**Background**

Builders of milling cells shape large foam patterns, moulds and sets. They need a floor-mounted six-axis milling robot arm, complete with spindle and its supply lines, to fit into their own cells. They need 3,000 a year. The maker is a robot builder with machining, gear cutting, grinding, sheet-metal, welding, painting and electronics shops. It buys castings, forgings, mouldings, extrusions, drives and standard parts from outside.

**Goals**

- Carry 210 kg at the tool flange, spindle included, with its centre up to 240 mm in front of the flange and 270 mm off its axis.
- Reach 2,700 mm from the base's turning axis to the wrist centre.
- Serve work all round the base, with no dead sector.
- Move every axis at 100 degrees/s or more.
- Return to a point within ±0.1 mm.
- Give the spindle at least 8 kW and 10,000 rpm, for HSK-F63 tools.
- Hold any pose when power fails.
- Let each motor be changed without taking another assembly off the arm.

**Constraints**

- Tool flange to ISO 9409-1-125-6-M10.
- Wrist no more than 350 mm wide along its tilting axis, to follow the cutter into hollows.
- Complete arm, with spindle and everything that fixes it to the floor, no more than 1,350 kg.
- Everything that bears on the floor must fit a foundation block 1,050 mm square.
- Supply: three-phase 400 V, 13.5 kW, and air at 6 bar. The control cabinet stands apart.
- Halls up to 45 °C, full of fine foam dust; protection IP65.

## Design

**What hangs on the shoulder**

The payload weighs 2,060 N, and its centre stands 215 + 240 = 455 mm ahead of the wrist centre and 270 mm off the axis. That is a lever of 529 mm, so A4 and A5 must each hold 1,090 N m. A6 must hold 2,060 × 0.27 = 556 N m.

For the reach I set the shoulder 350 mm ahead of the turning axis, with a 1,155 mm link arm and a 1,200 mm forearm. A parallelogram would put the elbow's motor on the column, but it cannot pass through its stretched position. I want 275 degrees at the elbow, so the joints follow one another in a plain chain.

At the elbow the payload acts at up to 1.73 m, with A5 tilted, and gives 3.6 kN m. The forearm and wrist add about 1 kN m by estimate. At the shoulder, with the arm stretched, the total is about 10.9 kN m.

A drive for all of that would need 10,900 / (265.5 × 0.82) = 50 N m from its motor, and a reducer to match. A counterweight 0.6 m behind the shoulder that relieved 6.3 kN m would weigh over a tonne, which the mass limit rules out. I use a hydraulic cylinder that pulls on a pin 200 mm behind the shoulder, with two 0.95 litre nitrogen accumulators. Bore 60 and rod 40 leave 1,571 mm². At 207 bar it pulls 32.5 kN on a 194 mm lever, which is 6.3 kN m. The worst pose then leaves the drive about 5.3 kN m by estimate. Hot and moving fast, the oil reaches 290 bar; a disc bursts at 330.

The three main motors are one size, 27 N m at standstill. With 82 % efficiency the shoulder's 265.5:1 gives 5.9 kN m, and I rate it at 5.8. The elbow is rated at 5.0 kN m, which is its reducer's limit. A1 carries no weight, only inertia: the payload alone is 210 × 3.23² = 2,190 kg m², and about 4,000 by estimate with the arm and the motor's rotor. Its 12 kN m peak gives 3 rad/s², and full speed in about 0.7 s.

All six reducers are bought cycloidal units with their own main bearings. They have little backlash and bear the tilting load, so only A5 gets a further bearing between its links.

**Keeping the motors out of the hand**

A motor on the tilting joint would be the simplest drive. But the reducer's outer face already stands 134 mm from the centre, and a 235 mm motor on it would reach 369 mm on one side alone. So the A4 and A5 motors sit behind the elbow, where they also balance the forearm a little, and the A6 motor sits inside the forearm.

Two shafts run forward, 84 mm either side of the forearm's axis. They turn at up to 6,900 rpm over 0.9 m between couplings. A solid 20 mm shaft would whirl near 3,000 rpm. A 42 × 1.5 mm tube whirls at about 8,200 by estimate, so I take the tube.

Spur pairs of 21 and 63 teeth bring A4 and A5 to the centre line. The A5 drive goes on through a hollow shaft, with the A6 shaft inside it. Mitre gears turn both drives in the wrist neck. Three equal spur gears under a side cover carry A6 forward to a last mitre pair. A fork holds the hand from both sides: the A5 reducer is in one cheek, and a needle bearing supports the other. The fork floats 0.3 mm on the reducer's case, so the needle bearing centres it before the screws are tightened.

The A5 brake can put 22 × 240 = 5.3 kN m on the joint. Ten M10 screws hold about 4.1 kN m by friction, so two 10 mm spring dowels share the load.

**Turning past the full circle**

A fixed stop would meet the column's buffers at about ±162 degrees and leave a dead sector. My stop is a loose steel block that the buffer pushes along a track, 120 mm each way. At ±185 degrees it has moved about 118 mm.

The cables rise through the hollow A1 reducer as one 42 mm bundle. Its 0.53 m upright length takes 185 degrees, or 350 degrees a metre, against the 360 that I allow its thin leads. A loop outside would sweep the floor and catch foam.

The spindle's lines run in a conduit up the link arm and through a box on the forearm. There the hose loops round a sprung saddle, whose 400 mm stroke pays out 800 mm of hose.

**Iron below, aluminium beyond the elbow**

At 3,000 a year, patterns and core boxes suit these closed, curved links better than welded boxes, which need fixtures and stress relief and still have to be machined. Base, column and link arm are sand cast in ductile iron, for stiffness where mass matters least. Their walls are mostly 15 to 18 mm.

The link arm's waist is 256 × 164 mm. Drive peak and cylinder together put 20 kN m on it, and 20 kN m × 128 mm / 1.0 × 10⁸ mm⁴ is 26 MPa for a square-cornered box, and a little more with its rounded corners. Even notched, common ductile iron bears about 120 MPa without end. Stiffness governs, not strength.

Each kilogram at the wrist costs the shoulder 23 N m. So the forearm, with 11 mm walls, and the wrist housings are A356, heat treated to T6. Most are sand cast; the round cover needs no core and suits a gravity die. The pinions and spur gears that we cut are case-hardened 16MnCr5 with ground flanks; the mitre gears are bought. Brackets are laser-cut sheet. Hose saddle and guides are moulded.

Four 25 mm floor plates spread the feet. The shoulder's 20 kN m, and the arm's weight 350 mm ahead of the turning axis, overturn the base by up to about 25 kN m. Across anchors 0.74 m apart that pulls 34 kN on four of them, about 8 kN each, before the robot's own weight helps. Over a corner, two of them take about 12 kN each.

**Putting it together and taking it apart**

The A1 reducer goes under the column, then the base under both. The A1 motor is lowered into the column with its pinion. The link arm is craned on with its two reducers, and bolted from inside the column's cheek. The A2 motor slides in behind those bolts, then the forearm follows.

The wrist's gearbox is built and gauged on a bench. It slides into the forearm with both drive shafts. Guides and funnelled rests hold these within 1 mm of their axes, so that the rear motors' couplings find them. The A3 motor follows, because its long pinion crosses the forearm between the shafts. The fork and hand are then built on. The spindle is located by dowels, and each axis has a zeroing gauge.

**Against the brief**

- Payload: met by calculation for the torque on A4 and A5, at 1,090 of 1,600 N m, and on A6, at 556 of 900. Not yet shown for the other two that carry weight. A3 is closest, at about 4.6 of 5.0 kN m; A2 takes about 5.3 of 5.8. Both rest on estimated masses, so the parts must be weighed and both sums done again, with the A2 motor's torque at 45 °C. The tilting load on the reducers' bearings is to be tested.
- Reach: met, with 350 + 1,151 + 1,200 = 2,701 mm. The link arm stops 5 degrees above level, so one of 1,150 mm would fall 4 mm short; the longer one costs the shoulder under 1 % more load.
- Dead sector: none, at ±185 degrees.
- Speed: met. The slowest axis is A3 at 112 degrees/s. Top speeds need field weakening and are for moves of seconds.
- Repeatability: to be tested. The resolvers are on the motors, so they do not see play in the gears.
- Spindle: met, 9 kW and 12,000 rpm, HSK-F63.
- Holding without power: met. The A2 brake holds 60 × 265.5 = 15.9 kN m, against 10.9 even without the cylinder, and each of the others also exceeds its load: 15.1 against 4.6 on A3, at least 4.9 against 1.1 on A4 and A5, and 2.5 against 0.56 on A6.
- Motor change: met for five, though the conduits over the A1 motor must be moved aside. Missed for A6, whose motor comes out only with the wrist: the forearm needs a sealed hatch beside it, whose size and cost in stiffness have to be worked out. The arm must be propped first, as the brakes are in the motors. Without the payload's 2.06 × (1.155 + 1.73) = 5.9 kN m, the cylinder's 6.3 can even lift it off the prop, against 10.9 − 5.9 = 5.0. So before the A2 motor comes out, with the link arm leaning well forward, the cylinder's oil is let out through its filling valve until the gauge reads zero. Only the arm's weight is then left, and the prop bears it. Once the new motor's brake holds the arm, the oil is pumped back to the pressure that the gauge showed before.
- Flange: met, with six M10 on a 125 mm circle, an 80 mm recess and a 160 mm rim. Wrist width: met, 307 mm over the covers.
- Mass: met, 1,198 kg by estimate. Floor: met, 928 mm square over the plates.
- Supply: 400 V and 6 bar are met. The spindle at full power leaves less than 4.5 kW for the arm, so the 13.5 kW is to be tested on a milling cycle.
- Heat and IP65: to be tested. The 290 bar allows for 55 °C.

The end stops do not catch a full-speed arm: the controller must brake first, and a crushed buffer is replaced. If that fails, the arm runs on, so the control cabinet has safety-rated axis limits for A1 to A3, which cut the motors' power and set the brakes early enough for the buffers to take the rest. They work from the motors' resolvers, so the resolver board must be built to the same safety rating, which has still to be proved. The braking distances cost speed near the ends; they have to be tested, and so has the heat in the brakes, which are built for holding.

Some weak spots stay open. With A5 near its ends the cutter or hose clamp can meet the forearm, so the controller keeps out of those poses; the buyer has still to say whether the work can do without them. The hose bends tightly there and is a wearing part, whose life is to be tested. The A2 pinion may stand 0.205 mm off centre where its gears leave 0.21, and the A3 pinion 0.145 of 0.16, so the castings' seats must be inspected. That leaves next to nothing for the runout of gears and motor shafts: the teeth must be cut thinner, or the seats held closer.

**One motor still shut in**

The model that follows doesn't have the forearm's hatch. The forearm's pattern waits for it, and the arm's release waits for it, for the proof of the resolver board's safety rating, for the loads on A2 and A3 and the room at their pinions, for the buyer's word on the barred poses, and for the braking tests and the others named above.

design.py (build123d, millimetres) builds the pieces and their assembly, and ends with product, the parts list, where each made piece names the folder of its shop programs. Its other words: bodies: what moves as one, the first standing still; joins: how the copies of a body hold; joints: a tree, each at 0 in the pose drawn; flexible: thin and springy; stops: copies that meet at the end of a range; loops: pins that close a linkage; couples: gears, screws, belts and cables; followers: pushed along until they touch; springs: their two ends; order: each copy with the way it comes from, and how far; show: about six seconds of the product at work; stands: false if it is held, hung or bolted down; mounted: what a wall, door or bench holds; pushed: stays until it is moved on; yearly: how many are made in a year; spec: the ratings, loads, sizes and flows of such a product; drives: what moves each axis; tools: tool points with their payload; harnesses: wires and cables with their ends, holds and runs, cut to length; tolerances: datums, sizes and fits that matter, by piece. Part 1 of 7:

FILE: design.py
"""Six-axis milling robot: 210 kg payload, 2,700 mm reach, with spindle and hose outfit."""
import math
from bisect import bisect
from collections import namedtuple
from functools import cache
from itertools import accumulate

from build123d import *


# ---------------------------------------------------------------- axes
SHOULDER_X, SHOULDER_Z = 350, 675
LINK_LENGTH = 1155
FOREARM_LENGTH, FOREARM_DROP = 1200, 41
WRIST_LENGTH = 215
BASE_TURN = -90
POSE = {"A1": 94, "A2": -105, "A3": 118, "A4": -71, "A5": -35, "A6": 67}
# With A5 near its ends the cutter or the hose clamp can meet the forearm; with this tool the controller keeps out of those poses.
RANGE = {"A1": (-185, 185), "A2": (-140, -5), "A3": (-120, 155), "A4": (-350, 350), "A5": (-125, 125), "A6": (-350, 350)}
CENTRE = [(0, 0)]
SHOULDER = (SHOULDER_X, SHOULDER_Z)
ELBOW = (LINK_LENGTH, 0)

# ---------------------------------------------------------------- shop practice and standards
STOCK, DIE_STOCK = 4, 2.5  # on the machined faces of sand and gravity die castings; those in A356 are heat treated to T6 before they are machined
DRAFT = 2
LEAD_IN = 0.5
PRESS, SLIP = 0.012, 0.02  # on a seat for a bearing or keyed hub (k6), and off a shaft that slides in
SHRUNK = 0.08  # on a pin that nothing but its fit holds
HOUSED = 0.02  # off a bore that grips a bearing's outer ring (N7)
PLAY, WIDE = 0.04, 0.12  # off each spigot, and on the three largest seats (F8)
CORD, GROOVE_DEPTH, GROOVE_WIDTH = 2.5, 2, 3.6  # O-rings of the oil rooms: 20 % squeeze, 68 % fill
TURNED_LEAD, MILLED_LEAD, LEAD_ANGLE = (3, 1), 2.5, 30  # where a seal goes in: long and high from the lathe; long and degrees from the mill
SHIM = 0.5  # nominal; how each is chosen is said in the order of assembly
PITCH = {3: 0.5, 4: 0.7, 5: 0.8, 6: 1, 8: 1.25, 10: 1.5, 12: 1.75, 16: 2, 20: 2.5, 24: 3}
PORT_PITCH = 1.5  # ISO 9974 ports and DIN 908 plugs
CLEARANCE = {3: 3.4, 4: 4.5, 5: 5.5, 6: 6.6, 8: 9, 10: 11, 12: 13.5, 16: 17.5, 20: 22, 24: 26}
CAP_HEAD = {3: (5.5, 2.5), 4: (7, 3), 5: (8.5, 4), 6: (10, 5), 8: (13, 6), 10: (16, 8), 12: (18, 10), 16: (24, 14), 20: (30, 17)}  # ISO 4762
KEY = {15: (5, 5, 3), 19: (6, 6, 3.5), 20: (6, 6, 3.5), 28: (8, 7, 4), 30: (8, 5, 3), 48: (8, 5, 3)}  # DIN 6885 by shaft: wide, high, sunk
CIRCLIP = {15: (1, 14.3, 2.2), 20: (1.2, 19, 2.6), 30: (1.5, 28.6, 3.5), 48: (1.75, 45.5, 5), 80: (2.5, 83.5, -7)}  # DIN 471, DIN 472: thick, groove, wide
DRILL_POINT = 140

# A machined feature. kind: face, bore, seat (a bore that fits), groove, pocket, rim (widens a pocket), notch (a V), drill, tap or ream. side: where the tool comes from.
# at: places in the other two coordinates. size: a diameter, or length, width and corner radius. mouth, floor: along the side's axis. pitch: if not coarse. lead: of a seat that an O-ring enters; on a drilled hole, its countersink.
Cut = namedtuple("Cut", "kind side at size mouth floor pitch lead", defaults=[None, 0])
# A turned outline: (radius, z) points outside and inside, grooves as (root diameter, from, to), and the radii of arcs by the point at which they end.
Round = namedtuple("Round", "outside inside grooves inner_grooves arcs", defaults=((), (), (), {}))
Gear = namedtuple("Gear", "module teeth start end")
Bearing = namedtuple("Bearing", "bore outside width")
# A cycloidal stage about its middle: pins on a circle, two discs on three crankshafts, carrier posts between them.
Cycloid = namedtuple("Cycloid", "middle pins circle pin throw disc bearing cranks posts post bore")
# A bent sheet: the path of its outside on a plane, turning left, and its width along that plane's normal. radius: inside its bends, in thicknesses.
Fold = namedtuple("Fold", "path thickness plane width radius", defaults=[1.5])
Motor = namedtuple("Motor", "square length flange spigot circle screw shaft collar rotor")


def ring(radius, count, start=0.0, about=(0, 0)):
    """Places evenly spaced on a circle."""
    return [polar(radius, start + 360 * k / count, about) for k in range(count)]


def polar(radius, angle, about=(0, 0)):
    return about[0] + radius * math.cos(math.radians(angle)), about[1] + radius * math.sin(math.radians(angle))


def grid(us, vs):
    return [(u, v) for u in us for v in vs]


def stepped(start, *steps, bore=False):
    """The outline of a shaft or bore from (diameter, end) steps, with a lead-in on every outer corner. A small step is all lead-in."""
    way, points = (-1 if bore else 1), []
    for k, (d, end) in enumerate(steps):
        rises = [way * (d - steps[n][0]) / 2 if 0 <= n < len(steps) else LEAD_IN for n in (k - 1, k + 1)]
        before, after = (LEAD_IN if rise > 2 * LEAD_IN else max(rise, 0) for rise in rises)
        points += [(d / 2 - way * before, start), (d / 2, start + before), (d / 2, end - after), (d / 2 - way * after, end)]
        start = end
    return list(dict.fromkeys((round(r, 3), round(z, 3)) for r, z in points))


def eased(points, d, *ends):
    """An outline whose lead-ins at these ends of a diameter are drawn out to 18 degrees, for a seal."""
    long, high = (size / LEAD_IN for size in TURNED_LEAD)
    for end in ends:
        points = [(round(d / 2 + (r - d / 2) * high, 3), end + (z - end) * long) if math.isclose(math.dist((r, z), (d / 2, end)), LEAD_IN) else (r, z) for r, z in points]
    return points


# ---------------------------------------------------------------- motors, bearings, gears
LARGE = Motor(square=190, length=230, flange=14, spigot=180, circle=215, screw=12, shaft=28, collar=35, rotor=100)
SMALL = Motor(square=126, length=235, flange=12, spigot=110, circle=130, screw=8, shaft=19, collar=25, rotor=64)
SLIM = SMALL._replace(square=116, rotor=58)  # lies between the two drive shafts
MOTOR_SHAFT, MOTOR_SHOULDER, MOTOR_SPIGOT, MOTOR_RING = 40, 7, 10, 6
MOTOR_SEAT = MOTOR_SPIGOT + 1
SOCKET_PITCH, SOCKET_RISE, SOCKET_BACK, SOCKET_REACH = 44, 19, 48, 24  # M23 angle sockets
B6004, B6205, B6906 = Bearing(20, 42, 12), Bearing(25, 52, 15), Bearing(30, 47, 9)
B6824, B22208, HK1512, HK5012 = Bearing(120, 150, 16), Bearing(40, 80, 28), Bearing(15, 21, 12), Bearing(50, 58, 12)
TUBE_SEAL, ELBOW_SEAL = Bearing(100, 120, 12), Bearing(30, 52, 7)  # DIN 3760
PINION_SEAL, SUPPORT_SEAL = Bearing(20, 35, 7), Bearing(50, 58, 4)  # DIN 3760, and the needle bearing's own sealing ring
WAVE_SPRING, WAVE_STRIP = Bearing(35.5, 41.5, 1.5), 0.4  # as fitted; 3 high when free
PISTON_SEAL, ROD_SEAL, ROD_WIPER = Bearing(52, 60, 6), Bearing(40, 48, 6), Bearing(40, 48, 4)  # their grooves
BACKLASH = 0.06  # modules off each tooth
A1_PINION, A1_WHEEL = Gear(2.5, 18, 56, 82), Gear(2.5, 102, 358, 382)
A2_PINION, A2_CRANK = Gear(1.25, 18, 62, 80), Gear(1.25, 81, 42, 58)
A3_PINION, A3_CRANK = Gear(1, 18, 254, 272), Gear(1, 78, 34, 50)
A4_PINION, A4_WHEEL = Gear(2, 21, -330, -314), Gear(2, 63, -327.5, -314)
A5_PINION, A5_WHEEL = Gear(2, 21, -368, -352), Gear(2, 63, -367, -353)
FORK_GEAR = Gear(2, 25, 111, 127)  # two and an idler, at 14.7 m/s when A6 is at its top speed
LARGE_MITRE, SMALL_MITRE = Gear(2.5, 30, 31.5, 56), Gear(2, 22, 17, 28)  # start and end from the apex
LARGE_MITRE_FACE, SMALL_MITRE_FACE = 36.6, 17.3  # where their circlips bear
A1_SUN, A1_CRANK = Gear(2, 62, 335, 354), Gear(2, 52, 47, 63)


def centres(a, b):
    return a.module * (a.teeth + b.teeth) / 2


A1_STAGE = Cycloid(289, 54, 182, 10, 2.4, 20, 18, centres(A1_SUN, A1_CRANK), 126, 44, 106)
A2_STAGE = Cycloid(-21, 59, 150, 8, 1.8, 22, 18, centres(A2_PINION, A2_CRANK), 106, 36, 40)
A3_STAGE = Cycloid(-177, 58, 128, 7, 1.5, 18, 15, centres(A3_PINION, A3_CRANK), 102, 22, 30)
A5_STAGE = Cycloid(106, 80, 88, 4, 0.8, 11, 0, 0, 68, 19, 54)  # one eccentric shaft in the middle
RATIO = {
    "A1": A1_WHEEL.teeth / A1_PINION.teeth * (A1_CRANK.teeth / A1_SUN.teeth * A1_STAGE.pins + 1),
    "A2": A2_CRANK.teeth / A2_PINION.teeth * A2_STAGE.pins,
    "A3": A3_CRANK.teeth / A3_PINION.teeth * A3_STAGE.pins,
    "A4": 222, "A5": 240, "A6": 154,
}


def motor_holes(motor, about=(0, 0)):
    return ring(motor.circle / 2, 4, 45, about)


def keyseat(shaft, start, end):
    wide, _, sunk = KEY[shaft]
    return Cut("pocket", "+X", [(0, (start + end) / 2)], (wide, end - start, wide / 2), shaft / 2 + 1, shaft / 2 - sunk)


def clip_groove(size, face, way):
    """The groove of a circlip that bears on a face, on that side of it."""
    thick, root, _ = CIRCLIP[size]
    return root, *sorted((face, round(face + way * (thick + 0.1), 2)))


# ---------------------------------------------------------------- floor plates and base
FLOOR_PLATE, PLATE_CORNER = (340, 556, 270, 25), 60  # from and to along the diagonal, wide, thick
FOOT, FOOT_CORNER, FOOT_PAD, FOOT_SIDE = 415, 295, 225, 380
FOOT_RELIEF, FOOT_TOP = 12, 32
FOOT_BOLT = (370, 275)
FOOT_BOLTS = [(sx * a, sy * b) for sx, sy in grid((1, -1), (1, -1)) for a, b in (FOOT_BOLT, FOOT_BOLT[::-1])]
ANCHORS, ANCHOR, ANCHOR_SUNK, FOOT_WASHER = grid([526], (-64, 64)), 20, 12, 6
# Sections of the body: height; reach of the sides, of the corner faces and of the bowed front; radius of the blends between them.
BASE_ROWS = [(FOOT_RELIEF, 374, 428, 384, 40), (88, 324, 359, 331, 55), (164, 274, 290, 278, 70), (181, 256, 269, 260, 85), (193, 228, 237, 232, 100), (201, 190, 194, 193, 115)]
BASE_ROOM = [(-50, 340, 394, 348, 30), (36, 338, 385, 346, 30), (156, 260, 276, 264, 55), (176, 226, 236, 230, 85), (190, 180, 186, 184, 100)]
BASE_WALL, BASE_BOW, FLANGE_BOW = 16, 0.09, 400  # the front's bow as a share of its reach, and the reach of the flange under it
RECESS = (206, 140, 98)  # in the front, under the turntable: back wall, wide, floor
BASE_TOP, A1_SEAT, BASE_CEILING = 230, 224, 194
WINDOW = (168, 88, 92, 18, 124)  # wide at the top and at the bottom, high along the slope, corner, centre height
TOWER_BACK, TOWER_WALL, TOWER_CHEEK, TOWER_WIDTH, TOWER_SHELF, TOWER_TOP = -370, -342, -304, 326, 226, 302
STOP_COVER, UPPER_TRACK = 20, 12
DUCT = (160, 110, 25, 110)  # the cables' way into the connector box
STOP_X, STOP_FLOOR, STOP_TRAVEL, A1_BUFFER, CRUSH_WALL = -295, 208, 120, (50, 50), 4
STOP_BLOCK = (50, 40, TOWER_TOP + UPPER_TRACK - STOP_FLOOR - 1)
A1_CARRIER, A1_SPIGOT, A1_SPIGOT_LENGTH, TUBE, TUBE_TOP = 340, 400, 10, 100, 446
BASE = {
    "feet": Cut("face", "-Z", grid((-300, 300), (-300, 300)), (250, 250, 0), -10, 0),
    "carrier screw seats": Cut("bore", "-Z", ring(140, 12, 15), 30, 185, BASE_CEILING),
    "tube flange seat": Cut("bore", "-Z", CENTRE, 150, 185, BASE_CEILING),
    "tube screws": Cut("tap", "-Z", ring(62, 4, 45), 6, BASE_CEILING, BASE_CEILING + 14),
    "pan screws": Cut("tap", "-Z", [*grid((-356, 356), (-130, 130)), *grid((-130, 130), (-356, 356))], 6, FOOT_RELIEF, FOOT_RELIEF + 11),
    "top": Cut("face", "+Z", CENTRE, 420, 240, BASE_TOP),
    "carrier seat": Cut("seat", "+Z", CENTRE, A1_CARRIER + WIDE, BASE_TOP, A1_SEAT),
    "tube bore": Cut("seat", "+Z", CENTRE, TUBE, A1_SEAT, BASE_CEILING - 1),
    "carrier screws": Cut("drill", "+Z", ring(140, 12, 15), CLEARANCE[16], A1_SEAT, BASE_CEILING - 1),
    "bolt seats": Cut("bore", "+Z", FOOT_BOLTS, 58, FOOT_TOP + 2, FOOT_TOP - 2),
    "bolts": Cut("bore", "+Z", FOOT_BOLTS, CLEARANCE[24], FOOT_TOP - 2, -0.5),
    "tower top": Cut("face", "+Z", [(-342, 0)], (86, TOWER_WIDTH + 24, 0), TOWER_TOP + 10, TOWER_TOP),
    "stop track": Cut("pocket", "+Z", [(STOP_X, 0)], (STOP_BLOCK[0] + 0.8, STOP_BLOCK[1] + 2 * STOP_TRAVEL, 11), 230, STOP_FLOOR),
    "cover screws": Cut("tap", "+Z", grid([-356], (-105, -35, 35, 105)), 12, TOWER_TOP, TOWER_TOP - 24),
    "cover dowels": Cut("ream", "+Z", grid([-356], (-142, 142)), 12, TOWER_TOP, TOWER_TOP - 20),
    "box face": Cut("pocket", "-X", [(0, 160)], (TOWER_WIDTH + 24, 324, 11), -390, TOWER_BACK),
    "box screws": Cut("tap", "-X", grid((-110, 110), (80, 260)), 6, TOWER_BACK, TOWER_BACK + 13),
    "earth screw": Cut("tap", "-X", [(108, 215)], 8, TOWER_BACK, TOWER_BACK + 16),
}
CABLE_TUBE = Round(  # both mouths are rounded for the cables
    eased(stepped(BASE_CEILING - 8, (140, BASE_CEILING), (TUBE - PLAY, TUBE_TOP)), TUBE - PLAY, TUBE_TOP), [(55, BASE_CEILING - 8), (45, BASE_CEILING + 2), (45, TUBE_TOP - 9), (48, TUBE_TOP)],
    arcs={(55, BASE_CEILING - 8): 10, (45, TUBE_TOP - 9): 15})
CABLE_TUBE_CUTS = {"screws": Cut("drill", "-Z", BASE["tube screws"].at, CLEARANCE[6], BASE_CEILING - 8, BASE_CEILING + 1)}
CABLE_PAN = (368, 192)  # half its width, and half of each long side
OUTRIGGER_PLATE = 8

# ---------------------------------------------------------------- column
DECK_Z, DECK_RADIUS, CENTRE_BEARING, WELL_FLOOR = 350, 245, 388, 440
SCALLOP_Z, SCALLOP_TOP, A1_CASE_CIRCLE, A1_SCALLOPS = 270, 305, 231, 20
A1_LUG, A1_LUG_WIDTH = (297, 264), 40  # the middle of its round head
DECK = [(DECK_RADIUS, DECK_Z - STOCK), (DECK_RADIUS, 382), (236, 398), (200, 414), (110, 445)]
A1_MOTOR_AT = (-centres(A1_PINION, A1_WHEEL), 0)
CHEEK_FACE, A2_SEAT, A2_MOTOR_Y, CHEEK_OPENING = 50, 58, 100, 304
A2_CARRIER, A2_BODY, A2_FLANGE = 296, 340, 400
HULL = {  # y: the cheek's radius, then the side outline from the cheek over the back and along the bottom
    0: (214, [(123, 802), (19, 736), (-112, 693), (-254, 662), (-303, 551), (-287, 424), (-152, 374), (50, 370), (225, 378), (345, 412)]),
    58: (211, [(126, 799), (22, 733), (-108, 690), (-247, 656), (-293, 548), (-275, 425), (-146, 377), (50, 373), (215, 382), (342, 422)]),
    114: (207, [(132, 796), (30, 728), (-97, 681), (-230, 640), (-278, 540), (-256, 426), (-130, 379), (45, 375), (190, 388), (334, 440)]),
    162: (199, [(145, 790), (50, 716), (-52, 656), (-150, 598), (-192, 510), (-168, 428), (-80, 385), (40, 382), (160, 402), (322, 462)]),
    188: (187, [(166, 781), (86, 705), (12, 636), (-48, 572), (-76, 500), (-60, 442), (-12, 408), (60, 408), (155, 440), (312, 483)]),
    200: (168, [(196, 766), (140, 695), (95, 630), (62, 575), (48, 530), (55, 495), (82, 478), (125, 480), (190, 495), (310, 509)]),
}
HULL_LEAN = (500, 1370)  # the hull is full width at this height, and narrows to nothing so far above it
HULL_SIDE, HULL_WALL = -122, 18
HULL_RIGHT = [(-284, 668), (-100, 692), (0, 706), (110, 660), (330, 560), (330, 408), (215, 378), (-215, 378), (-284, 436)]
WELL = (-260, 116, -109)  # the opening above the A1 motor
WELL_RIM = [(-170, 586), (-10, 622), (122, 724)]  # an arc
PIVOT, TAIL_RADIUS, TAIL_SIDE = (-448, 607), 72, 24
TAIL_ROOM = [(-496, 652), (-250, 642), (-250, 450), (-275, 450), (-496, 590)]
TAIL_POCKET = [(-388, 632), (-304, 628), (-304, 488), (-388, 540)]
TAIL_EARS = [(-436, 530), (-432, 460), (-402, 468), (-370, 446), (-356, 416), (-322, 430), (-270, 420), (-330, 464)]  # the two-eared rib under the tail
TAIL_PAD, CHEEK_PAD, DECK_BOSS = (PIVOT[0], 673), (SHOULDER_X, 881), (-150, 376)
BALANCE_Y = -195
LUG_SWEEP, A2_STOP_X = 288, 316
A2_STOP_ANGLE = 205  # of the face that the rear buffer meets
CLAMP_SCREWS = 13  # either side of a conduit clamp's middle
SIDE_PAD, TAIL_SLOPE = (30, -185, 432), 32  # at which the conduits fall past the tail
COLUMN = {
    "foot": Cut("face", "-Z", CENTRE, 500, 340, DECK_Z),
    "case seat": Cut("seat", "-Z", CENTRE, A1_SPIGOT + WIDE, DECK_Z, DECK_Z + A1_SPIGOT_LENGTH + 2, lead=MILLED_LEAD),
    "bearing face": Cut("bore", "-Z", CENTRE, 200, CENTRE_BEARING - 6, CENTRE_BEARING),
    "bearing seat": Cut("seat", "-Z", CENTRE, B6824.outside, CENTRE_BEARING, CENTRE_BEARING + B6824.width),
    "bearing relief": Cut("bore", "-Z", CENTRE, 140, CENTRE_BEARING + B6824.width, 406),
    "seal seat": Cut("seat", "-Z", CENTRE, TUBE_SEAL.outside, 406, 406 + TUBE_SEAL.width),
    "case screws": Cut("tap", "-Z", ring(A1_CASE_CIRCLE, 2 * A1_SCALLOPS)[1:], 12, DECK_Z, DECK_Z + 24),  # none over the stop lug
    "A1 motor face": Cut("pocket", "+Z", [(-71, 0)], (338, 182, 11), WELL_FLOOR + STOCK + 1, WELL_FLOOR),
    "A1 motor face rim": Cut("rim", "+Z", [(-71, 0)], (352, LARGE.square + 4, 5.5), WELL_FLOOR + STOCK + 1, WELL_FLOOR),
    "A1 motor seat": Cut("seat", "+Z", [A1_MOTOR_AT], LARGE.spigot, WELL_FLOOR, WELL_FLOOR - MOTOR_SEAT, lead=MILLED_LEAD),
    "A1 pinion way": Cut("bore", "+Z", [A1_MOTOR_AT], 60, WELL_FLOOR - MOTOR_SEAT, 388),
    "tube way": Cut("bore", "+Z", CENTRE, TUBE + 4, WELL_FLOOR, 417),
    "A1 motor screws": Cut("tap", "+Z", motor_holes(LARGE, A1_MOTOR_AT), 12, WELL_FLOOR, WELL_FLOOR - 19),
    "oil filler": Cut("tap", "+Z", [(82, -74)], 12, WELL_FLOOR, 408, PORT_PITCH),
    "mast screws": Cut("tap", "+Z", grid([86], (-40, 40)), 8, WELL_FLOOR, WELL_FLOOR - 18),
    "side pad": Cut("pocket", "+Z", [SIDE_PAD[:2]], (110, 70, 11), 442, SIDE_PAD[2]),
    "outrigger screws": Cut("tap", "+Z", grid((10, 50), [SIDE_PAD[1]]), 8, SIDE_PAD[2], SIDE_PAD[2] - 16),
    "cheek face": Cut("bore", "-Y", [SHOULDER], 360, 40, CHEEK_FACE),
    "carrier seat": Cut("seat", "-Y", [SHOULDER], A2_CARRIER, CHEEK_FACE, A2_SEAT),
    "pivot face": Cut("face", "-Y", [PIVOT], 110, -170, -160),
    "pivot seat": Cut("seat", "-Y", [PIVOT], 50, -160, -88),
    "A2 motor face": Cut("bore", "+Y", [SHOULDER], 296, 110, A2_MOTOR_Y),
    "A2 motor seat": Cut("seat", "+Y", [SHOULDER], LARGE.spigot, A2_MOTOR_Y, A2_SEAT - 1, lead=MILLED_LEAD),
    "carrier screws": Cut("drill", "+Y", [polar(131, a + b, SHOULDER) for a, b in grid((0, 90, 180, 270), (-22.5, -7.5, 7.5, 22.5))], CLEARANCE[16], A2_MOTOR_Y, A2_SEAT - 1),
    "A2 motor screws": Cut("tap", "+Y", motor_holes(LARGE, SHOULDER), 12, A2_MOTOR_Y, A2_MOTOR_Y - 21),
    "clamp pad": Cut("face", "+Y", [PIVOT], 100, 40, TAIL_SIDE + 4),
    "bracket screws": Cut("tap", "+Y", ring(CLAMP_SCREWS, 2, TAIL_SLOPE, PIVOT), 8, TAIL_SIDE + 4, TAIL_SIDE - 13),
}

# ---------------------------------------------------------------- link arm: x along it, z to the back
LINK_ROWS = [
    (-204, -270, -40, -204, 204, 5, 0), (40, -300, -42, -211, 208, 5, 0), (120, -312, -62, -204, 198, 4.5, 0), (210, -321, -98, -191, 175, 4, 0),
    (300, -327, -124, -178, 156, 4, 0), (420, -332, -143, -161, 138, 4, 0), (550, -333, -154, -146, 126, 4, 0), (720, -328, -164, -136, 120, 4, 0),
    (880, -316, -172, -139, 126, 4, 0), (1055, -297, -179, -153, 148, 4.5, 0), (1318, -282, -180, -163, 163, 5, 0),
]
LINK_WALL = 15
LINK_SLANT = [(-200, -85), (85, -302)]  # the slanted heel under the shoulder
LINK_FACE, ELBOW_FACE = -15, -175
A3_CARRIER, A3_BODY, A3_FLANGE = 244, 284, 340
CRANK, CRANK_RADIUS, CLEVIS, CLEVIS_FACE = (0, 200), 62, 58, -262  # the counterbalance's pin
LINK_CLAMPS, LINK_PAD = (300, 800), -338
LINK_LUGS = [  # outline, corner and middle of the lugs on its back, over the elbow and on the heel; the last is kept low for the column
    ([(80, 160), (170, 246), (226, 226), (200, 140)], 24, -243),
    ([(1275, -40), (1347, -22), (1347, 22), (1275, 40)], 22, -212),
    ([(-164, -100), (-160, -160), (-100, -164)], 12, -56),
]
LUG_THICKNESS = 22
ELBOW_STOP = 212  # radius at which lug and buffers meet
LINK = {
    "shoulder face": Cut("face", "+Y", CENTRE, 420, 0, LINK_FACE),
    "shoulder seat": Cut("seat", "+Y", CENTRE, A2_BODY + WIDE, LINK_FACE, -36),
    "shoulder screws": Cut("tap", "+Y", ring(185, 24, 7.5), 12, LINK_FACE, LINK_FACE - 24),
    "elbow face": Cut("bore", "+Y", [ELBOW], 348, -160, ELBOW_FACE),
    "elbow seat": Cut("seat", "+Y", [ELBOW], A3_BODY, ELBOW_FACE, -196),
    "elbow screws": Cut("tap", "+Y", ring(156, 24, 7.5, ELBOW), 10, ELBOW_FACE, ELBOW_FACE - 22),
    "core hole": Cut("bore", "+Y", [(800, 45)], 40, -160, -192),
    "pin face": Cut("bore", "-Y", [CRANK], 84, -285, CLEVIS_FACE),
    "pin seat": Cut("seat", "-Y", [CRANK], B22208.bore, CLEVIS_FACE, -146),
    "pin screws": Cut("tap", "-Y", ring(31, 3, 90, CRANK), 6, CLEVIS_FACE, CLEVIS_FACE + 14),
    "clamp pads": Cut("face", "-Y", grid(LINK_CLAMPS, [0]), 90, -350, LINK_PAD),
    "clamp screws": Cut("tap", "-Y", [p for x in LINK_CLAMPS for p in ring(CLAMP_SCREWS, 2, 0, (x, 0))], 8, LINK_PAD, LINK_PAD + 20),
}

# ---------------------------------------------------------------- forearm: origin on A3
ARM_BACK, ARM_FRONT, ARM_SIDE, ARM_PAD = -200, 765, 128, 170
ARM_ROWS = [  # x, bottom, top, left, right
    (ARM_BACK - STOCK, -215, 150, -116, 116, 5, 0), (-100, -210, 159, -122, 122, 5, 0), (0, -203, 161, -123, 123, 4.5, 0), (150, -190, 138, -122, 122, (4, 3.5), 0),
    (240, -180, 116, -119, 120, (3.6, 3), 0), (400, -167, 88, -116, 117, (2.7, 2.4), 0), (540, -160, 77, -118, 118, 2.1, 0), (650, -162, 79, -121, 121, 2, 0),
    (ARM_FRONT + STOCK, -163, 81, -123, 123, 2, 0),
]
ARM_WALL = 11
ARM_RIB = [(215, -64, 119), (300, -88, 123), (400, -115, 109), (470, -133, 86), (530, -140, 40)]  # x, z and reach of the rib that runs out from the buffers' block
ARM_AXIS = (0, -FOREARM_DROP)
SHAFT_OFFSET = centres(A4_PINION, A4_WHEEL)
REAR_MOTORS = ring(SHAFT_OFFSET, 2, 90, ARM_AXIS)
A3_SEAT, SEAL_FLOOR, ARM_PADS = -120, -85, (-170, 260)
BUFFER, BUFFER_THREAD = (45, 30), Cut("tap", "+Z", CENTRE, 10, 0, -18)  # the drives' peak puts 37 MPa on it; crushed by half it takes 1.2 kJ, and is then replaced
ELBOW_BUFFERS, ELBOW_BUFFER_Y, BLOCK_DRAFT = (46, -11), -146, 1.2  # angles of the two faces that carry them
WRIST_CIRCLE, WRIST_PILOT = 111, 202
WRIST_BOLTS = [polar(WRIST_CIRCLE, a + b) for a, b in grid((0, 180), range(-70, 71, 20))]
REST, REST_START = 106, ARM_BACK + MOTOR_SEAT
# The A6 leads pass the A3 pinion in a tube, and a gland in its mouth grips them
ARM_CABLE_HOLE, LEAD_TUBE_SIZE, LEAD_GLAND = (76, -47), Bearing(30, 36, 400), 32
LEAD_BORE = eased(stepped(16, LEAD_TUBE_SIZE[::2], bore=True), LEAD_TUBE_SIZE.bore, 16, LEAD_TUBE_SIZE.width)
LEAD_TUBE = Round(stepped(0, LEAD_TUBE_SIZE[1:]), [(LEAD_GLAND / 2 + LEAD_IN, 0), (LEAD_GLAND / 2, LEAD_IN), *LEAD_BORE], inner_grooves=[(LEAD_GLAND + 0.5, 12, 16)])
FOREARM = {
    "reducer face": Cut("bore", "-Y", CENTRE, 350, -136, -ARM_SIDE),
    "carrier seat": Cut("seat", "-Y", CENTRE, A3_CARRIER, -ARM_SIDE, A3_SEAT),
    "seal way": Cut("bore", "-Y", CENTRE, ELBOW_SEAL.outside + 4, A3_SEAT, SEAL_FLOOR - 11),
    "seal seat": Cut("seat", "-Y", CENTRE, ELBOW_SEAL.outside, SEAL_FLOOR - 11, SEAL_FLOOR),
    "pinion way": Cut("bore", "-Y", CENTRE, 40, SEAL_FLOOR, SEAL_FLOOR + 10),
    "carrier screws": Cut("tap", "-Y", [polar(A3_STAGE.posts, a + 10.5 * k) for a, k in grid((60, 180, 300), range(-2, 3))], 12, A3_SEAT, A3_SEAT + 38),
    "A3 motor face": Cut("face", "+Y", CENTRE, 290, 140, ARM_SIDE),
    "A3 motor seat": Cut("seat", "+Y", CENTRE, LARGE.spigot, ARM_SIDE, 96, lead=MILLED_LEAD),
    "A3 motor screws": Cut("tap", "+Y", motor_holes(LARGE), 12, ARM_SIDE, ARM_SIDE - 20),
    "back": Cut("face", "-X", [(0, -20)], (260, 410, 0), -215, ARM_BACK),
    "rear motor seats": Cut("seat", "-X", REAR_MOTORS, SMALL.spigot, ARM_BACK, REST_START, lead=MILLED_LEAD),
    "rest seats": Cut("seat", "-X", REAR_MOTORS, REST, REST_START, REST_START + 10),
    "rear motor screws": Cut("tap", "-X", [p for at in REAR_MOTORS for p in motor_holes(SMALL, at)], 8, ARM_BACK, ARM_BACK + 16),
    "cable hole": Cut("seat", "-X", [ARM_CABLE_HOLE], LEAD_TUBE_SIZE.outside + 0.1, ARM_BACK, -174),
    "front": Cut("face", "+X", [ARM_AXIS], 270, 780, ARM_FRONT),
    "wrist seat": Cut("seat", "+X", [ARM_AXIS], WRIST_PILOT, ARM_FRONT, 728),
    "wrist screws": Cut("tap", "+X", [(y, z - FOREARM_DROP) for y, z in WRIST_BOLTS], 10, ARM_FRONT, ARM_FRONT - 23),
    "pads": Cut("face", "+Z", grid(ARM_PADS, [0]), (60, 170, 0), 180, ARM_PAD),
    "pad screws": Cut("tap", "+Z", grid(ARM_PADS, (-45, 45)), 8, ARM_PAD, ARM_PAD - 16),
}

# ---------------------------------------------------------------- wrist: origin where A4, A5 and A6 meet
# Pieces on the forearm's axis are built along z, with x upward.
CASE_BACK, CASE_FRONT, PLATE_FRONT, A4_FRONT, NECK_BACK, NECK_FLANGE = ARM_FRONT - FOREARM_LENGTH, -350, -310, -275, -238, -215
A6_MOTOR_X, CASE_FLOOR, PLATE_FLOOR = CASE_BACK - 6, -410, -334
WRIST_DIAMETER, A4_BODY, A4_CARRIER, A4_SPIGOT, NECK_PILOT = 240, 204, 180, 140, 100
PINIONS = ring(SHAFT_OFFSET, 2)
CASE_BOLTS = [(z, y) for y, z in WRIST_BOLTS]
DOWEL_ANGLES, CASE_PORT = (90, 250), (0, -392)
CASE_DOWELS = [polar(WRIST_CIRCLE, angle) for angle in DOWEL_ANGLES]
CASE_SCREWS = [polar(WRIST_CIRCLE, angle) for angle in (50, 130, 230, 310)]  # hold the wrist's gearbox together while it is off the forearm
SPRING_FLOOR = CASE_FLOOR - B6004.width - WAVE_SPRING.width
WRIST_TAPER, CASE_ROOM = 0.02, (95, 98, CASE_FLOOR + 2)  # gear case and bearing plate run on from the forearm as one cone; the room's radius at its floor and its mouth, and its floor


def wrist_skin(*levels):
    return [(WRIST_DIAMETER / 2 + WRIST_TAPER * (PLATE_FRONT - z), z) for z in levels]


GEAR_CASE = Round(
    [*stepped(A6_MOTOR_X, (WRIST_PILOT - PLAY, CASE_BACK), (WRIST_DIAMETER, CASE_FRONT))[:3], *wrist_skin(CASE_BACK, CASE_FRONT)],
    [*eased(stepped(A6_MOTOR_X, (SMALL.spigot, A6_MOTOR_X + MOTOR_SEAT), (50, CASE_ROOM[2]), bore=True), SMALL.spigot, A6_MOTOR_X)[:-2], (25, CASE_ROOM[2]), CASE_ROOM[::2], (CASE_ROOM[1], CASE_FRONT)])
GEAR_CASE_CUTS = {
    "pinion rooms": Cut("bore", "+Z", PINIONS, 52, CASE_FRONT, CASE_FLOOR),
    "bearing seats": Cut("seat", "+Z", PINIONS, B6004.outside, CASE_FLOOR, SPRING_FLOOR),
    "seal seats": Cut("seat", "+Z", PINIONS, PINION_SEAL.outside, SPRING_FLOOR, SPRING_FLOOR - 9),
    "bolts": Cut("drill", "+Z", CASE_BOLTS, CLEARANCE[10], CASE_FRONT, CASE_BACK - 1),
    "screws": Cut("tap", "+Z", CASE_SCREWS, 8, CASE_FRONT, CASE_FRONT - 18),
    "dowels": Cut("ream", "+Z", CASE_DOWELS, 8, CASE_FRONT, CASE_FRONT - 12),
    "shaft ways": Cut("bore", "-Z", PINIONS, 26, A6_MOTOR_X, CASE_FLOOR - 20),
    "motor screws": Cut("tap", "-Z", motor_holes(SLIM), 8, A6_MOTOR_X, A6_MOTOR_X + 17),
    "guide screws": Cut("tap", "-Z", grid((72, -72), (-38, 38)), 6, A6_MOTOR_X, A6_MOTOR_X + 14),
    "filler seat": Cut("bore", "+X", [CASE_PORT], 24, 123, 120),
    "filler": Cut("tap", "+X", [CASE_PORT], 12, 120, 104, PORT_PITCH),
    "drain seat": Cut("bore", "-X", [CASE_PORT], 24, -123, -120),
    "drain": Cut("tap", "-X", [CASE_PORT], 12, -120, -104, PORT_PITCH),
}
BEARING_PLATE = Round(wrist_skin(CASE_FRONT, PLATE_FRONT), stepped(CASE_FRONT, (42, PLATE_FLOOR - B6906.width - SHIM), (B6906.outside - HOUSED, PLATE_FLOOR), (A4_SPIGOT, PLATE_FRONT), bore=True))
BEARING_PLATE_CUTS = {
    "bearing seats": Cut("seat", "-Z", PINIONS, B6004.outside, CASE_FRONT, CASE_FRONT + B6004.width),
    "shaft ways": Cut("bore", "-Z", PINIONS, 36, CASE_FRONT + B6004.width, PLATE_FLOOR + 1),
    "dowels": Cut("ream", "-Z", CASE_DOWELS, 8, CASE_FRONT, CASE_FRONT + 13),
    "pinion room": Cut("bore", "+Z", PINIONS[:1], 52, PLATE_FRONT, PLATE_FLOOR),
    "bolts": Cut("drill", "+Z", CASE_BOLTS, CLEARANCE[10], PLATE_FRONT, CASE_FRONT - 0.5),
    "screws": Cut("drill", "+Z", CASE_SCREWS, CLEARANCE[8], PLATE_FRONT, CASE_FRONT - 0.5),
}
SHAFT_END, COUPLING_LENGTH = -475, 61  # all wrist shafts and gears
JAW_HUB, HUB_LENGTH, JAW_GAP, JAW_ROOT = 40, MOTOR_SHAFT - MOTOR_SHOULDER, 16, 21  # plug-in jaw couplings: each bends 0.9 degrees and slides 1.2
DRIVE_SHAFT_LENGTH = SHAFT_END - (ARM_BACK - FOREARM_LENGTH + MOTOR_SHAFT) - 2 * JAW_GAP
COUPLING = Round(stepped(0, (32, COUPLING_LENGTH)), stepped(0, (19, COUPLING_LENGTH), bore=True))
COUPLING_CUTS = {"set screw": Cut("tap", "-X", [(0, 16)], 6, -16, -7)}
HUB_SCREW = COUPLING_CUTS["set screw"]._replace(mouth=-JAW_HUB / 2)
DRIVE_TUBE, TUBE_WALL, TUBE_SHOULDER = 42, 1.5, HUB_LENGTH + 5  # on its couplings it whirls at 8,200 rpm, a fifth above the motors' top speed
SHAFT_STUB = Round(stepped(0, (19 - SLIP, HUB_LENGTH), (DRIVE_TUBE, TUBE_SHOULDER), (DRIVE_TUBE - 2 * TUBE_WALL - 0.2, TUBE_SHOULDER + 15)))
SHAFT_STUB_CUTS = {"keyseat": keyseat(19, 4, 24)}
# In running, a drive shaft touches only its couplings. With a motor off, its front lies in a guide and its rear hub in a rest, each within 1 mm of the axis.
GUIDE_TUBE, GUIDE_FLARE, GUIDE_FOOT, GUIDE_WAY = Bearing(DRIVE_TUBE + 2, DRIVE_TUBE + 5.6, 170), 1.5, 4, 54  # it widens toward its foot, for the mould
REST_BORE, REST_LAND, REST_END = JAW_HUB + 1.6, (-140, -132), -118
SHAFT_REST = Round(stepped(REST_START, (REST + SHRUNK, FOREARM["rest seats"].floor), (76, REST_END)), [(35, REST_START), (35, REST_LAND[0] - 12), *grid([REST_BORE / 2], REST_LAND), (35, REST_END)])
# A pinion's front bearing is pressed on at the bench. Its rear one goes on behind the A5 wheel, where no anvil backs the shaft, and so has a sliding seat.
A4_SHAFT = Round(stepped(SHAFT_END, (19 - SLIP, -442), (20 - SLIP, CASE_FLOOR), (20 + PRESS, -338), (25, A4_PINION.start), (46, A4_PINION.end)))
A5_SHAFT = Round(stepped(SHAFT_END, (19 - SLIP, -442), (20 - SLIP, CASE_FLOOR), (25, A5_PINION.start), (46, A5_PINION.end), (25, CASE_FRONT), (20 + PRESS, -338)))
PINION_SHAFT_CUTS = {"keyseat": keyseat(19, SHAFT_END + 5, SHAFT_END + 25)}
PINION_SPACER = Round(stepped(CASE_FLOOR, (25, CASE_FRONT)), stepped(CASE_FLOOR, (20.5, CASE_FRONT), bore=True))
A4_WHEEL_BLANK = Round(stepped(A4_WHEEL.start, (130, A4_WHEEL.end)), stepped(A4_WHEEL.start, (48, A4_WHEEL.end), bore=True))
A5_WHEEL_BLANK = Round(stepped(A5_WHEEL.start, (130, A5_WHEEL.end), (38, -343)), stepped(A5_WHEEL.start, (30, -343), bore=True))
NECK_BEARING, HOLLOW_END, THRUST_WASHER = -65, -33, (-46.5, -45)
AXK1528 = Bearing(15.1, 28, 2)  # takes the first A6 mitre's thrust, between its hardened back and a raceway washer that bridges the hollow shaft's keyseat
MITRE_WASHER = (HOLLOW_END, -SMALL_MITRE.end - AXK1528.width - PLAY)
WHEEL_KEY, LARGE_KEY, SMALL_KEY = (-364, -346), (37.5, 55.5), (17.5, 27.5)  # square-ended, and under 110 MPa at peak torque; their seats run out at the shafts' ends
HOLLOW_CLIPS = [(30, A5_WHEEL.start, -1), (30, -LARGE_MITRE_FACE, 1)]
INNER_CLIP = (15, -SMALL_MITRE_FACE, 1)
MITRE_CLIP, GEAR_CLIP, A4_CLIP, A5_CLIP = (15, SMALL_MITRE_FACE, -1), (20, FORK_GEAR.end, 1), (48, A4_WHEEL.start, -1), (30, LARGE_MITRE_FACE - SHIM, -1)
HOLLOW_SHAFT = Round(
    stepped(A5_WHEEL.start - 4, (30 + PRESS, PLATE_FLOOR), (35, NECK_BEARING), (30 + PRESS, -LARGE_MITRE.end), (30 - PLAY, HOLLOW_END)),
    stepped(A5_WHEEL.start - 4, (20, THRUST_WASHER[0]), (HK1512.outside - HOUSED, HOLLOW_END), bore=True), [clip_groove(*clip) for clip in HOLLOW_CLIPS])
HOLLOW_SHAFT_CUTS = {"wheel keyseat": keyseat(30, WHEEL_KEY[0] - 12, WHEEL_KEY[1] + 4), "mitre keyseat": keyseat(30, -LARGE_KEY[1] - 4, HOLLOW_END + 5)}
INNER_SHAFT = Round(stepped(A6_MOTOR_X + MOTOR_SHAFT + 2, (19, THRUST_WASHER[0] - 0.2), (15 + PRESS, HOLLOW_END + 1), (15 - PLAY, -15)), grooves=[clip_groove(*INNER_CLIP)])
INNER_SHAFT_CUTS = {"coupling keyseat": keyseat(19, -396, -376), "mitre keyseat": keyseat(15, -SMALL_KEY[1] - 2.5, -12)}
CROSS_BEARINGS, CROSS_PITCH = (68, 90 - SHIM), 2 * centres(FORK_GEAR, FORK_GEAR)
CROSS_SHAFT = Round(
    stepped(15, (15 + PRESS, SMALL_MITRE.end), (25 + PRESS, CROSS_BEARINGS[0] + B6205.width), (31, CROSS_BEARINGS[1]), (25 + PRESS, FORK_GEAR.start), (20 + PRESS, FORK_GEAR.end + 3)),
    grooves=[clip_groove(*MITRE_CLIP), clip_groove(*GEAR_CLIP)])
CROSS_SHAFT_CUTS = {"mitre keyseat": keyseat(15, 12, SMALL_KEY[1] + 2.5)._replace(mouth=13.5), "gear keyseat": keyseat(20, 112, 126)}
FORK_GEAR_TIP = FORK_GEAR.module * (FORK_GEAR.teeth + 2)
FORK_GEAR_BLANK = Round(stepped(FORK_GEAR.start, (FORK_GEAR_TIP, FORK_GEAR.end)), stepped(FORK_GEAR.start, (20, FORK_GEAR.end), bore=True))
RETAINER, IDLER_AXIS, IDLER_PLAY, IDLER_SHANK = 3, [(CROSS_PITCH / 2, 0)], 0.2, (12, 20)
IDLER_START = FORK_GEAR.start - 3 + IDLER_PLAY
IDLER_BLANK = Round(stepped(IDLER_START, (28, FORK_GEAR.start), (FORK_GEAR_TIP, FORK_GEAR.end)), stepped(IDLER_START, (HK1512.outside - HOUSED, FORK_GEAR.end), bore=True))
NECK_ROWS = [(-220, -63, 63, -63, 63, 2.1, 0), (-170, -57, 57, -55, 55, 2.6, 0), (-100, -54, 54, -49, 49, 3.5, 0), (-40, -54, 54, -48, 48, 4.5, 0), (48, -54, 54, -48, 48, 5, 0)]
NECK_SIDE, NECK_ROOM, A5_CARRIER, A5_BODY, A5_FLANGE = 56, 84, 168, 196, 228
FORK_GAP, FORK_CROTCH, ROUND_CHEEK, OVAL_CHEEK, FORK_FRONT = 60, 60, 112, -105, 165
IDLER_PIN = Round(stepped(-OVAL_CHEEK - IDLER_SHANK[1], (IDLER_SHANK[0] + SHRUNK / 2, -OVAL_CHEEK), (HK1512.bore, FORK_GEAR.end + IDLER_PLAY), (26, FORK_GEAR.end + 3)))
# The rear cross shaft runs in a sleeve in the oval cheek. The sleeve's nose turns in a needle bearing in the neck, so that both cheeks carry the hand
SUPPORT_FACE, SLEEVE, SLEEVE_SHOULDER = 58, 64, 64
CUP_FIT, CUP_SHOULDER = 0.045, 3  # R6, as a drawn cup needs in light alloy: the loosest still grips at 80 C
FORK_FLOAT = 0.3  # on the A5 reducer's case, so that the needle bearing centres the fork before the case screws are tightened
SUPPORT_START, SLEEVE_RING = SUPPORT_FACE - SUPPORT_SEAL.width - HK5012.width, (SLEEVE - 2 * GROOVE_DEPTH, 86)
SUPPORT_SLEEVE = Round(
    stepped(SUPPORT_START, (HK5012.bore, SLEEVE_SHOULDER), (SLEEVE + PRESS, -OVAL_CHEEK)), stepped(SUPPORT_START, (42, CROSS_BEARINGS[0] - 0.2), (B6205.outside, -OVAL_CHEEK), bore=True),
    [(SLEEVE_RING[0], SLEEVE_RING[1] - GROOVE_WIDTH / 2, SLEEVE_RING[1] + GROOVE_WIDTH / 2)])
NECK_WASHER, NECK_PLUG = Bearing(10.5, 20, 2), (-165, 0)
NECK = {
    "back": Cut("face", "-X", CENTRE, 210, -250, NECK_BACK),
    "pilot": Cut("seat", "-X", CENTRE, NECK_PILOT, NECK_BACK, NECK_BACK + 6),
    "bearing seat": Cut("seat", "-X", CENTRE, B6906.outside - HOUSED, -78, NECK_BEARING + B6906.width + 0.2),
    "shaft way": Cut("bore", "-X", CENTRE, 42, -56, -51),
    "flange screws": Cut("drill", "-X", [polar(78, a + b) for a, b in grid((0, 90, 180, 270), (-15, 0, 15))], CLEARANCE[10], NECK_BACK, NECK_FLANGE + 1),
    "pin": Cut("ream", "-X", [polar(78, 45)], 8, NECK_BACK, NECK_BACK + 13),
    "reducer face": Cut("face", "+Y", CENTRE, 190, 68, NECK_SIDE),
    "reducer seat": Cut("seat", "+Y", CENTRE, NECK_ROOM, NECK_SIDE, 43),
    "carrier screws": Cut("tap", "+Y", ring(A5_STAGE.posts, 10, 18), 10, NECK_SIDE, 31),  # at 40 kN each they hold 4,100 N m, and the dowels as much again, against the brake's 5,300
    "carrier dowels": Cut("ream", "+Y", ring(A5_STAGE.posts, 2), 10, NECK_SIDE, NECK_SIDE - 12.5),
    "support face": Cut("face", "-Y", CENTRE, 100, -70, -SUPPORT_FACE),
    "support seat": Cut("seat", "-Y", CENTRE, HK5012.outside - CUP_FIT, -SUPPORT_FACE, -SUPPORT_START),
    "support shoulder": Cut("bore", "-Y", CENTRE, HK5012.bore + 3, -SUPPORT_START, CUP_SHOULDER + 1 - SUPPORT_START),
    **{f"plug seat {side}": Cut("bore", side, [NECK_PLUG], 24, 58 * way, 52 * way) for side, way in (("+Y", 1), ("-Y", -1))},
    **{f"plug {side}": Cut("tap", side, [NECK_PLUG], 12, 52 * way, 39 * way, PORT_PITCH) for side, way in (("+Y", 1), ("-Y", -1))},
    **{f"screw face {sign}{axis}": Cut("pocket", sign + axis, [(NECK_FLANGE + 12, 0)], (24, 180, 11), 100 * way, 65 * way) for axis in "YZ" for sign, way in (("+", 1), ("-", -1))},
}
CROTCH_ANGLE = 39  # lets A5 swing to its ends
A5_FRONT, A6_BODY, A6_FLANGE, A6_SCREW_FACE, A6_FRONT, A6_CARRIER = 134, 160, 208, 184, 195, 140
OVAL = [(167, 0), (158, 44), (120, 67), (65, 74), (0, 86), (-64, 60), (-90, 0)]  # half of the cover's outline
FORK_SECTIONS = {
    OVAL_CHEEK - 2.5: OVAL,
    -55: OVAL,
    0: [(164, 0), (155, 58), (122, 84), (65, 92), (0, 101), (-74, 72), (-104, 0)],
    55: [(162, 0), (151, 60), (121, 93), (60, 107), (0, 114), (-80, 80), (-113, 0)],
    90: [(146, 0), (134, 51), (103, 86), (47, 109), (-17, 114), (-85, 78), (-115, 0)],
    ROUND_CHEEK + STOCK: [polar(A5_FLANGE / 2, a) for a in (0, 20, 42, 68, 100, 138, 180)],
}
OVAL_SCREWS = [(x, side * z) for x, z in ((148, 43.5), (72, 60), (4, 72), (-66, 39)) for side in (1, -1)]
CROSS_SHAFTS, FORK_PLUGS = grid((0, CROSS_PITCH), [0]), grid([132], (-13, 13))
A5_CASE_CIRCLE, A5_SCREW_FACE = 106, A5_FRONT - 11  # the heads of the carrier's screws are sunk
A5_CASE_SCREWS = [polar(A5_CASE_CIRCLE, a + b) for a, b in grid((0, 90, 180, 270), (-24, -8, 8, 24))]

FORK = {
    "round cheek": Cut("face", "+Y", CENTRE, 300, 125, ROUND_CHEEK),
    "A5 seat": Cut("seat", "+Y", CENTRE, A5_BODY + FORK_FLOAT, ROUND_CHEEK, 55),
    "A5 screws": Cut("tap", "+Y", A5_CASE_SCREWS, 8, ROUND_CHEEK, ROUND_CHEEK - 20),
    "plug seats": Cut("bore", "+Y", FORK_PLUGS, 22, ROUND_CHEEK, 90),
    "plugs": Cut("tap", "+Y", FORK_PLUGS, 12, 90, 62, PORT_PITCH),
    "oval cheek": Cut("face", "-Y", [(40, 0)], (280, 190, 0), -118, OVAL_CHEEK),
    "bearing seat": Cut("seat", "-Y", CROSS_SHAFTS[1:], B6205.outside - HOUSED, OVAL_CHEEK, 0.2 - CROSS_BEARINGS[0]),
    "sleeve seat": Cut("seat", "-Y", CROSS_SHAFTS[:1], SLEEVE - HOUSED, OVAL_CHEEK, -SLEEVE_SHOULDER, lead=MILLED_LEAD),
    "sleeve way": Cut("bore", "-Y", CROSS_SHAFTS[:1], HK5012.bore + 4, -SLEEVE_SHOULDER, 2 - FORK_GAP),
    "mitre way": Cut("bore", "-Y", CROSS_SHAFTS[1:], 48, -CROSS_BEARINGS[0], -16),
    "retainer screws": Cut("tap", "-Y", grid([CROSS_PITCH / 2], (-36, 36)), 6, OVAL_CHEEK, OVAL_CHEEK + 16),
    "idler seat": Cut("ream", "-Y", IDLER_AXIS, IDLER_SHANK[0], OVAL_CHEEK, OVAL_CHEEK + IDLER_SHANK[1] + 1),
    "cover screws": Cut("tap", "-Y", OVAL_SCREWS, 6, OVAL_CHEEK, OVAL_CHEEK + 13),
    "front": Cut("face", "+X", CENTRE, 230, 178, FORK_FRONT),
    "A6 seat": Cut("seat", "+X", CENTRE, A6_BODY, FORK_FRONT, 141, lead=MILLED_LEAD),
    "A6 screws": Cut("tap", "+X", ring(93, 16, 11.25), 8, FORK_FRONT, FORK_FRONT - 18),
}
OVAL_ROOM, GASKET, GASKET_GAP = 112, 1, 0.8
OVAL_CROWN = [(OVAL_CHEEK + STOCK, 0), (-122, 2), (-137, 9), (-146, 26), (-149, 45)]  # y, drawn in by
OVAL_COVER = {
    "joint face": Cut("face", "+Y", [(40, 0)], (280, 190, 0), -90, OVAL_CHEEK - GASKET_GAP),
    "screw seats": Cut("pocket", "-Y", [(x, z + math.copysign(13, z)) for x, z in OVAL_SCREWS], (14, 40, 7), -150, -125),
    "screws": Cut("drill", "+Y", OVAL_SCREWS, CLEARANCE[6], OVAL_CHEEK - GASKET_GAP, -126),
    "plug seat": Cut("bore", "-Y", CENTRE, 24, -152, -144),
    "plug": Cut("tap", "-Y", CENTRE, 12, -144, -128, PORT_PITCH),
}
COVER_CROWN = 158
ROUND_COVER = Round(
    [(113, A5_FRONT), (112.8, 137), (96, 146.5), (12, COVER_CROWN)], [(87, A5_FRONT), (86, 142), (18, 151), (16, 143), (0, 143)], arcs={(96, 146.5): 36, (12, COVER_CROWN): 400})
ROUND_COVER_CUTS = {
    "screw seats": Cut("bore", "+Z", ring(104, 4, 45), 18, COVER_CROWN, 139),
    "screws": Cut("drill", "+Z", ring(104, 4, 45), CLEARANCE[6], 139, A5_FRONT - 0.5),
    "plug seat": Cut("bore", "+Z", CENTRE, 25, COVER_CROWN + 2 * DIE_STOCK, 154),
    "plug": Cut("tap", "+Z", CENTRE, 12, 154, 140, PORT_PITCH),
}
FLANGE_BACK, FLANGE_RIM, FLANGE_RECESS, FLANGE_CIRCLE = 197, 160, 80, 125  # ISO 9409-1-125-6-M10
# Each axis is zeroed where the feeler of a gauge on one link drops into a notch of the next: A1 at -45, A2 at -90, A3 at 90
Gauge = namedtuple("Gauge", "side at face reach")  # face: the level of the next link, reach: from there to the gauge's seat
SHORT_GAUGE, LONG_GAUGE, FEELER, GAUGE_BOSS, GAUGE_LUG, A1_GAUGE = 12, 36, 3, 16, 9, (268, 135)
GAUGES = {
    "A1": Gauge("+Z", polar(*A1_GAUGE), TOWER_TOP + STOP_COVER, SHORT_GAUGE), "A2": Gauge("+X", (35, 0), A2_CARRIER / 2, LONG_GAUGE), "A3": Gauge("+X", (-141, 0), A3_CARRIER / 2, LONG_GAUGE),
    "A4": Gauge("+X", (0, -246), A4_CARRIER / 2, SHORT_GAUGE), "A5": Gauge("-X", (125, 0), -A5_CARRIER / 2, LONG_GAUGE), "A6": Gauge("+Y", (0, 203), FLANGE_RIM / 2, SHORT_GAUGE),
}
GAUGE_SEATS = {axis: Cut("tap", g.side, [g.at], 8, *(g.face + math.copysign(out, g.face) for out in (g.reach, g.reach - 8))) for axis, g in GAUGES.items()}
ZERO_NOTCHES = {
    axis: Cut("notch", side, [at], size, GAUGES[axis].face, GAUGES[axis].face - math.copysign(1.75, GAUGES[axis].face)) for axis, side, at, size in (
        ("A1", "+Z", (-A1_GAUGE[0], 0), (9, 4, 2)), ("A2", "+Z", GAUGES["A2"].at[::-1], (4, 9, 2)), ("A3", "+Z", GAUGES["A3"].at[::-1], (4, 9, 2)),
        ("A4", "+X", GAUGES["A4"].at, (4, 9, 2)), ("A5", "-X", GAUGES["A5"].at, (9, 4, 2)), ("A6", "+Y", GAUGES["A6"].at, (4, 9, 2)))
}
FLANGE_HOLES, FLANGE_PIN = ring(FLANGE_CIRCLE / 2, 6, 30), [(FLANGE_CIRCLE / 2, 0)]
TOOL_FLANGE = Round(stepped(FLANGE_BACK - 4, (60 - PLAY, FLANGE_BACK), (FLANGE_RIM, WRIST_LENGTH)), stepped(FLANGE_BACK - 4, (32, WRIST_LENGTH - 8), (FLANGE_RECESS, WRIST_LENGTH), bore=True))
TOOL_FLANGE_CUTS = {
    "screw seats": Cut("bore", "+Z", ring(50, 12, 15), 14, WRIST_LENGTH, 206),
    "screws": Cut("drill", "+Z", ring(50, 12, 15), CLEARANCE[8], 206, FLANGE_BACK - 1),
    "tool screws": Cut("tap", "+Z", FLANGE_HOLES, 10, WRIST_LENGTH, FLANGE_BACK - 3),
    "pin": Cut("ream", "+Z", FLANGE_PIN, 10, WRIST_LENGTH, WRIST_LENGTH - 10),
    "zero notch": ZERO_NOTCHES["A6"],
}

# ---------------------------------------------------------------- main pinions: z from the motor's flange
# Each is pressed home against the shoulder of its motor's shaft. The keyway is slotted into a relief at the end of the bore.
PINION_FLOOR = MOTOR_SHAFT + 1
PINION_BORE, KEYWAY_RELIEF = [(14.5, MOTOR_SHOULDER), (14, MOTOR_SHOULDER + LEAD_IN), (14, PINION_FLOOR), (0, PINION_FLOOR)], [(36, MOTOR_SHAFT - 5, MOTOR_SHAFT)]
PINION_CUTS = {"set screw": Cut("tap", "-X", [(0, 24)], 8, -22, -11)}
A1_PINION_BLANK = Round(stepped(MOTOR_SHOULDER, (44, A1_PINION.start), (50, A1_PINION.end)), PINION_BORE, [(38, 43, A1_PINION.start)], KEYWAY_RELIEF)  # the hob runs out in the groove
A2_NECK = A2_PINION.start - 13  # the hob runs out over it, and on over the coned end of the hub
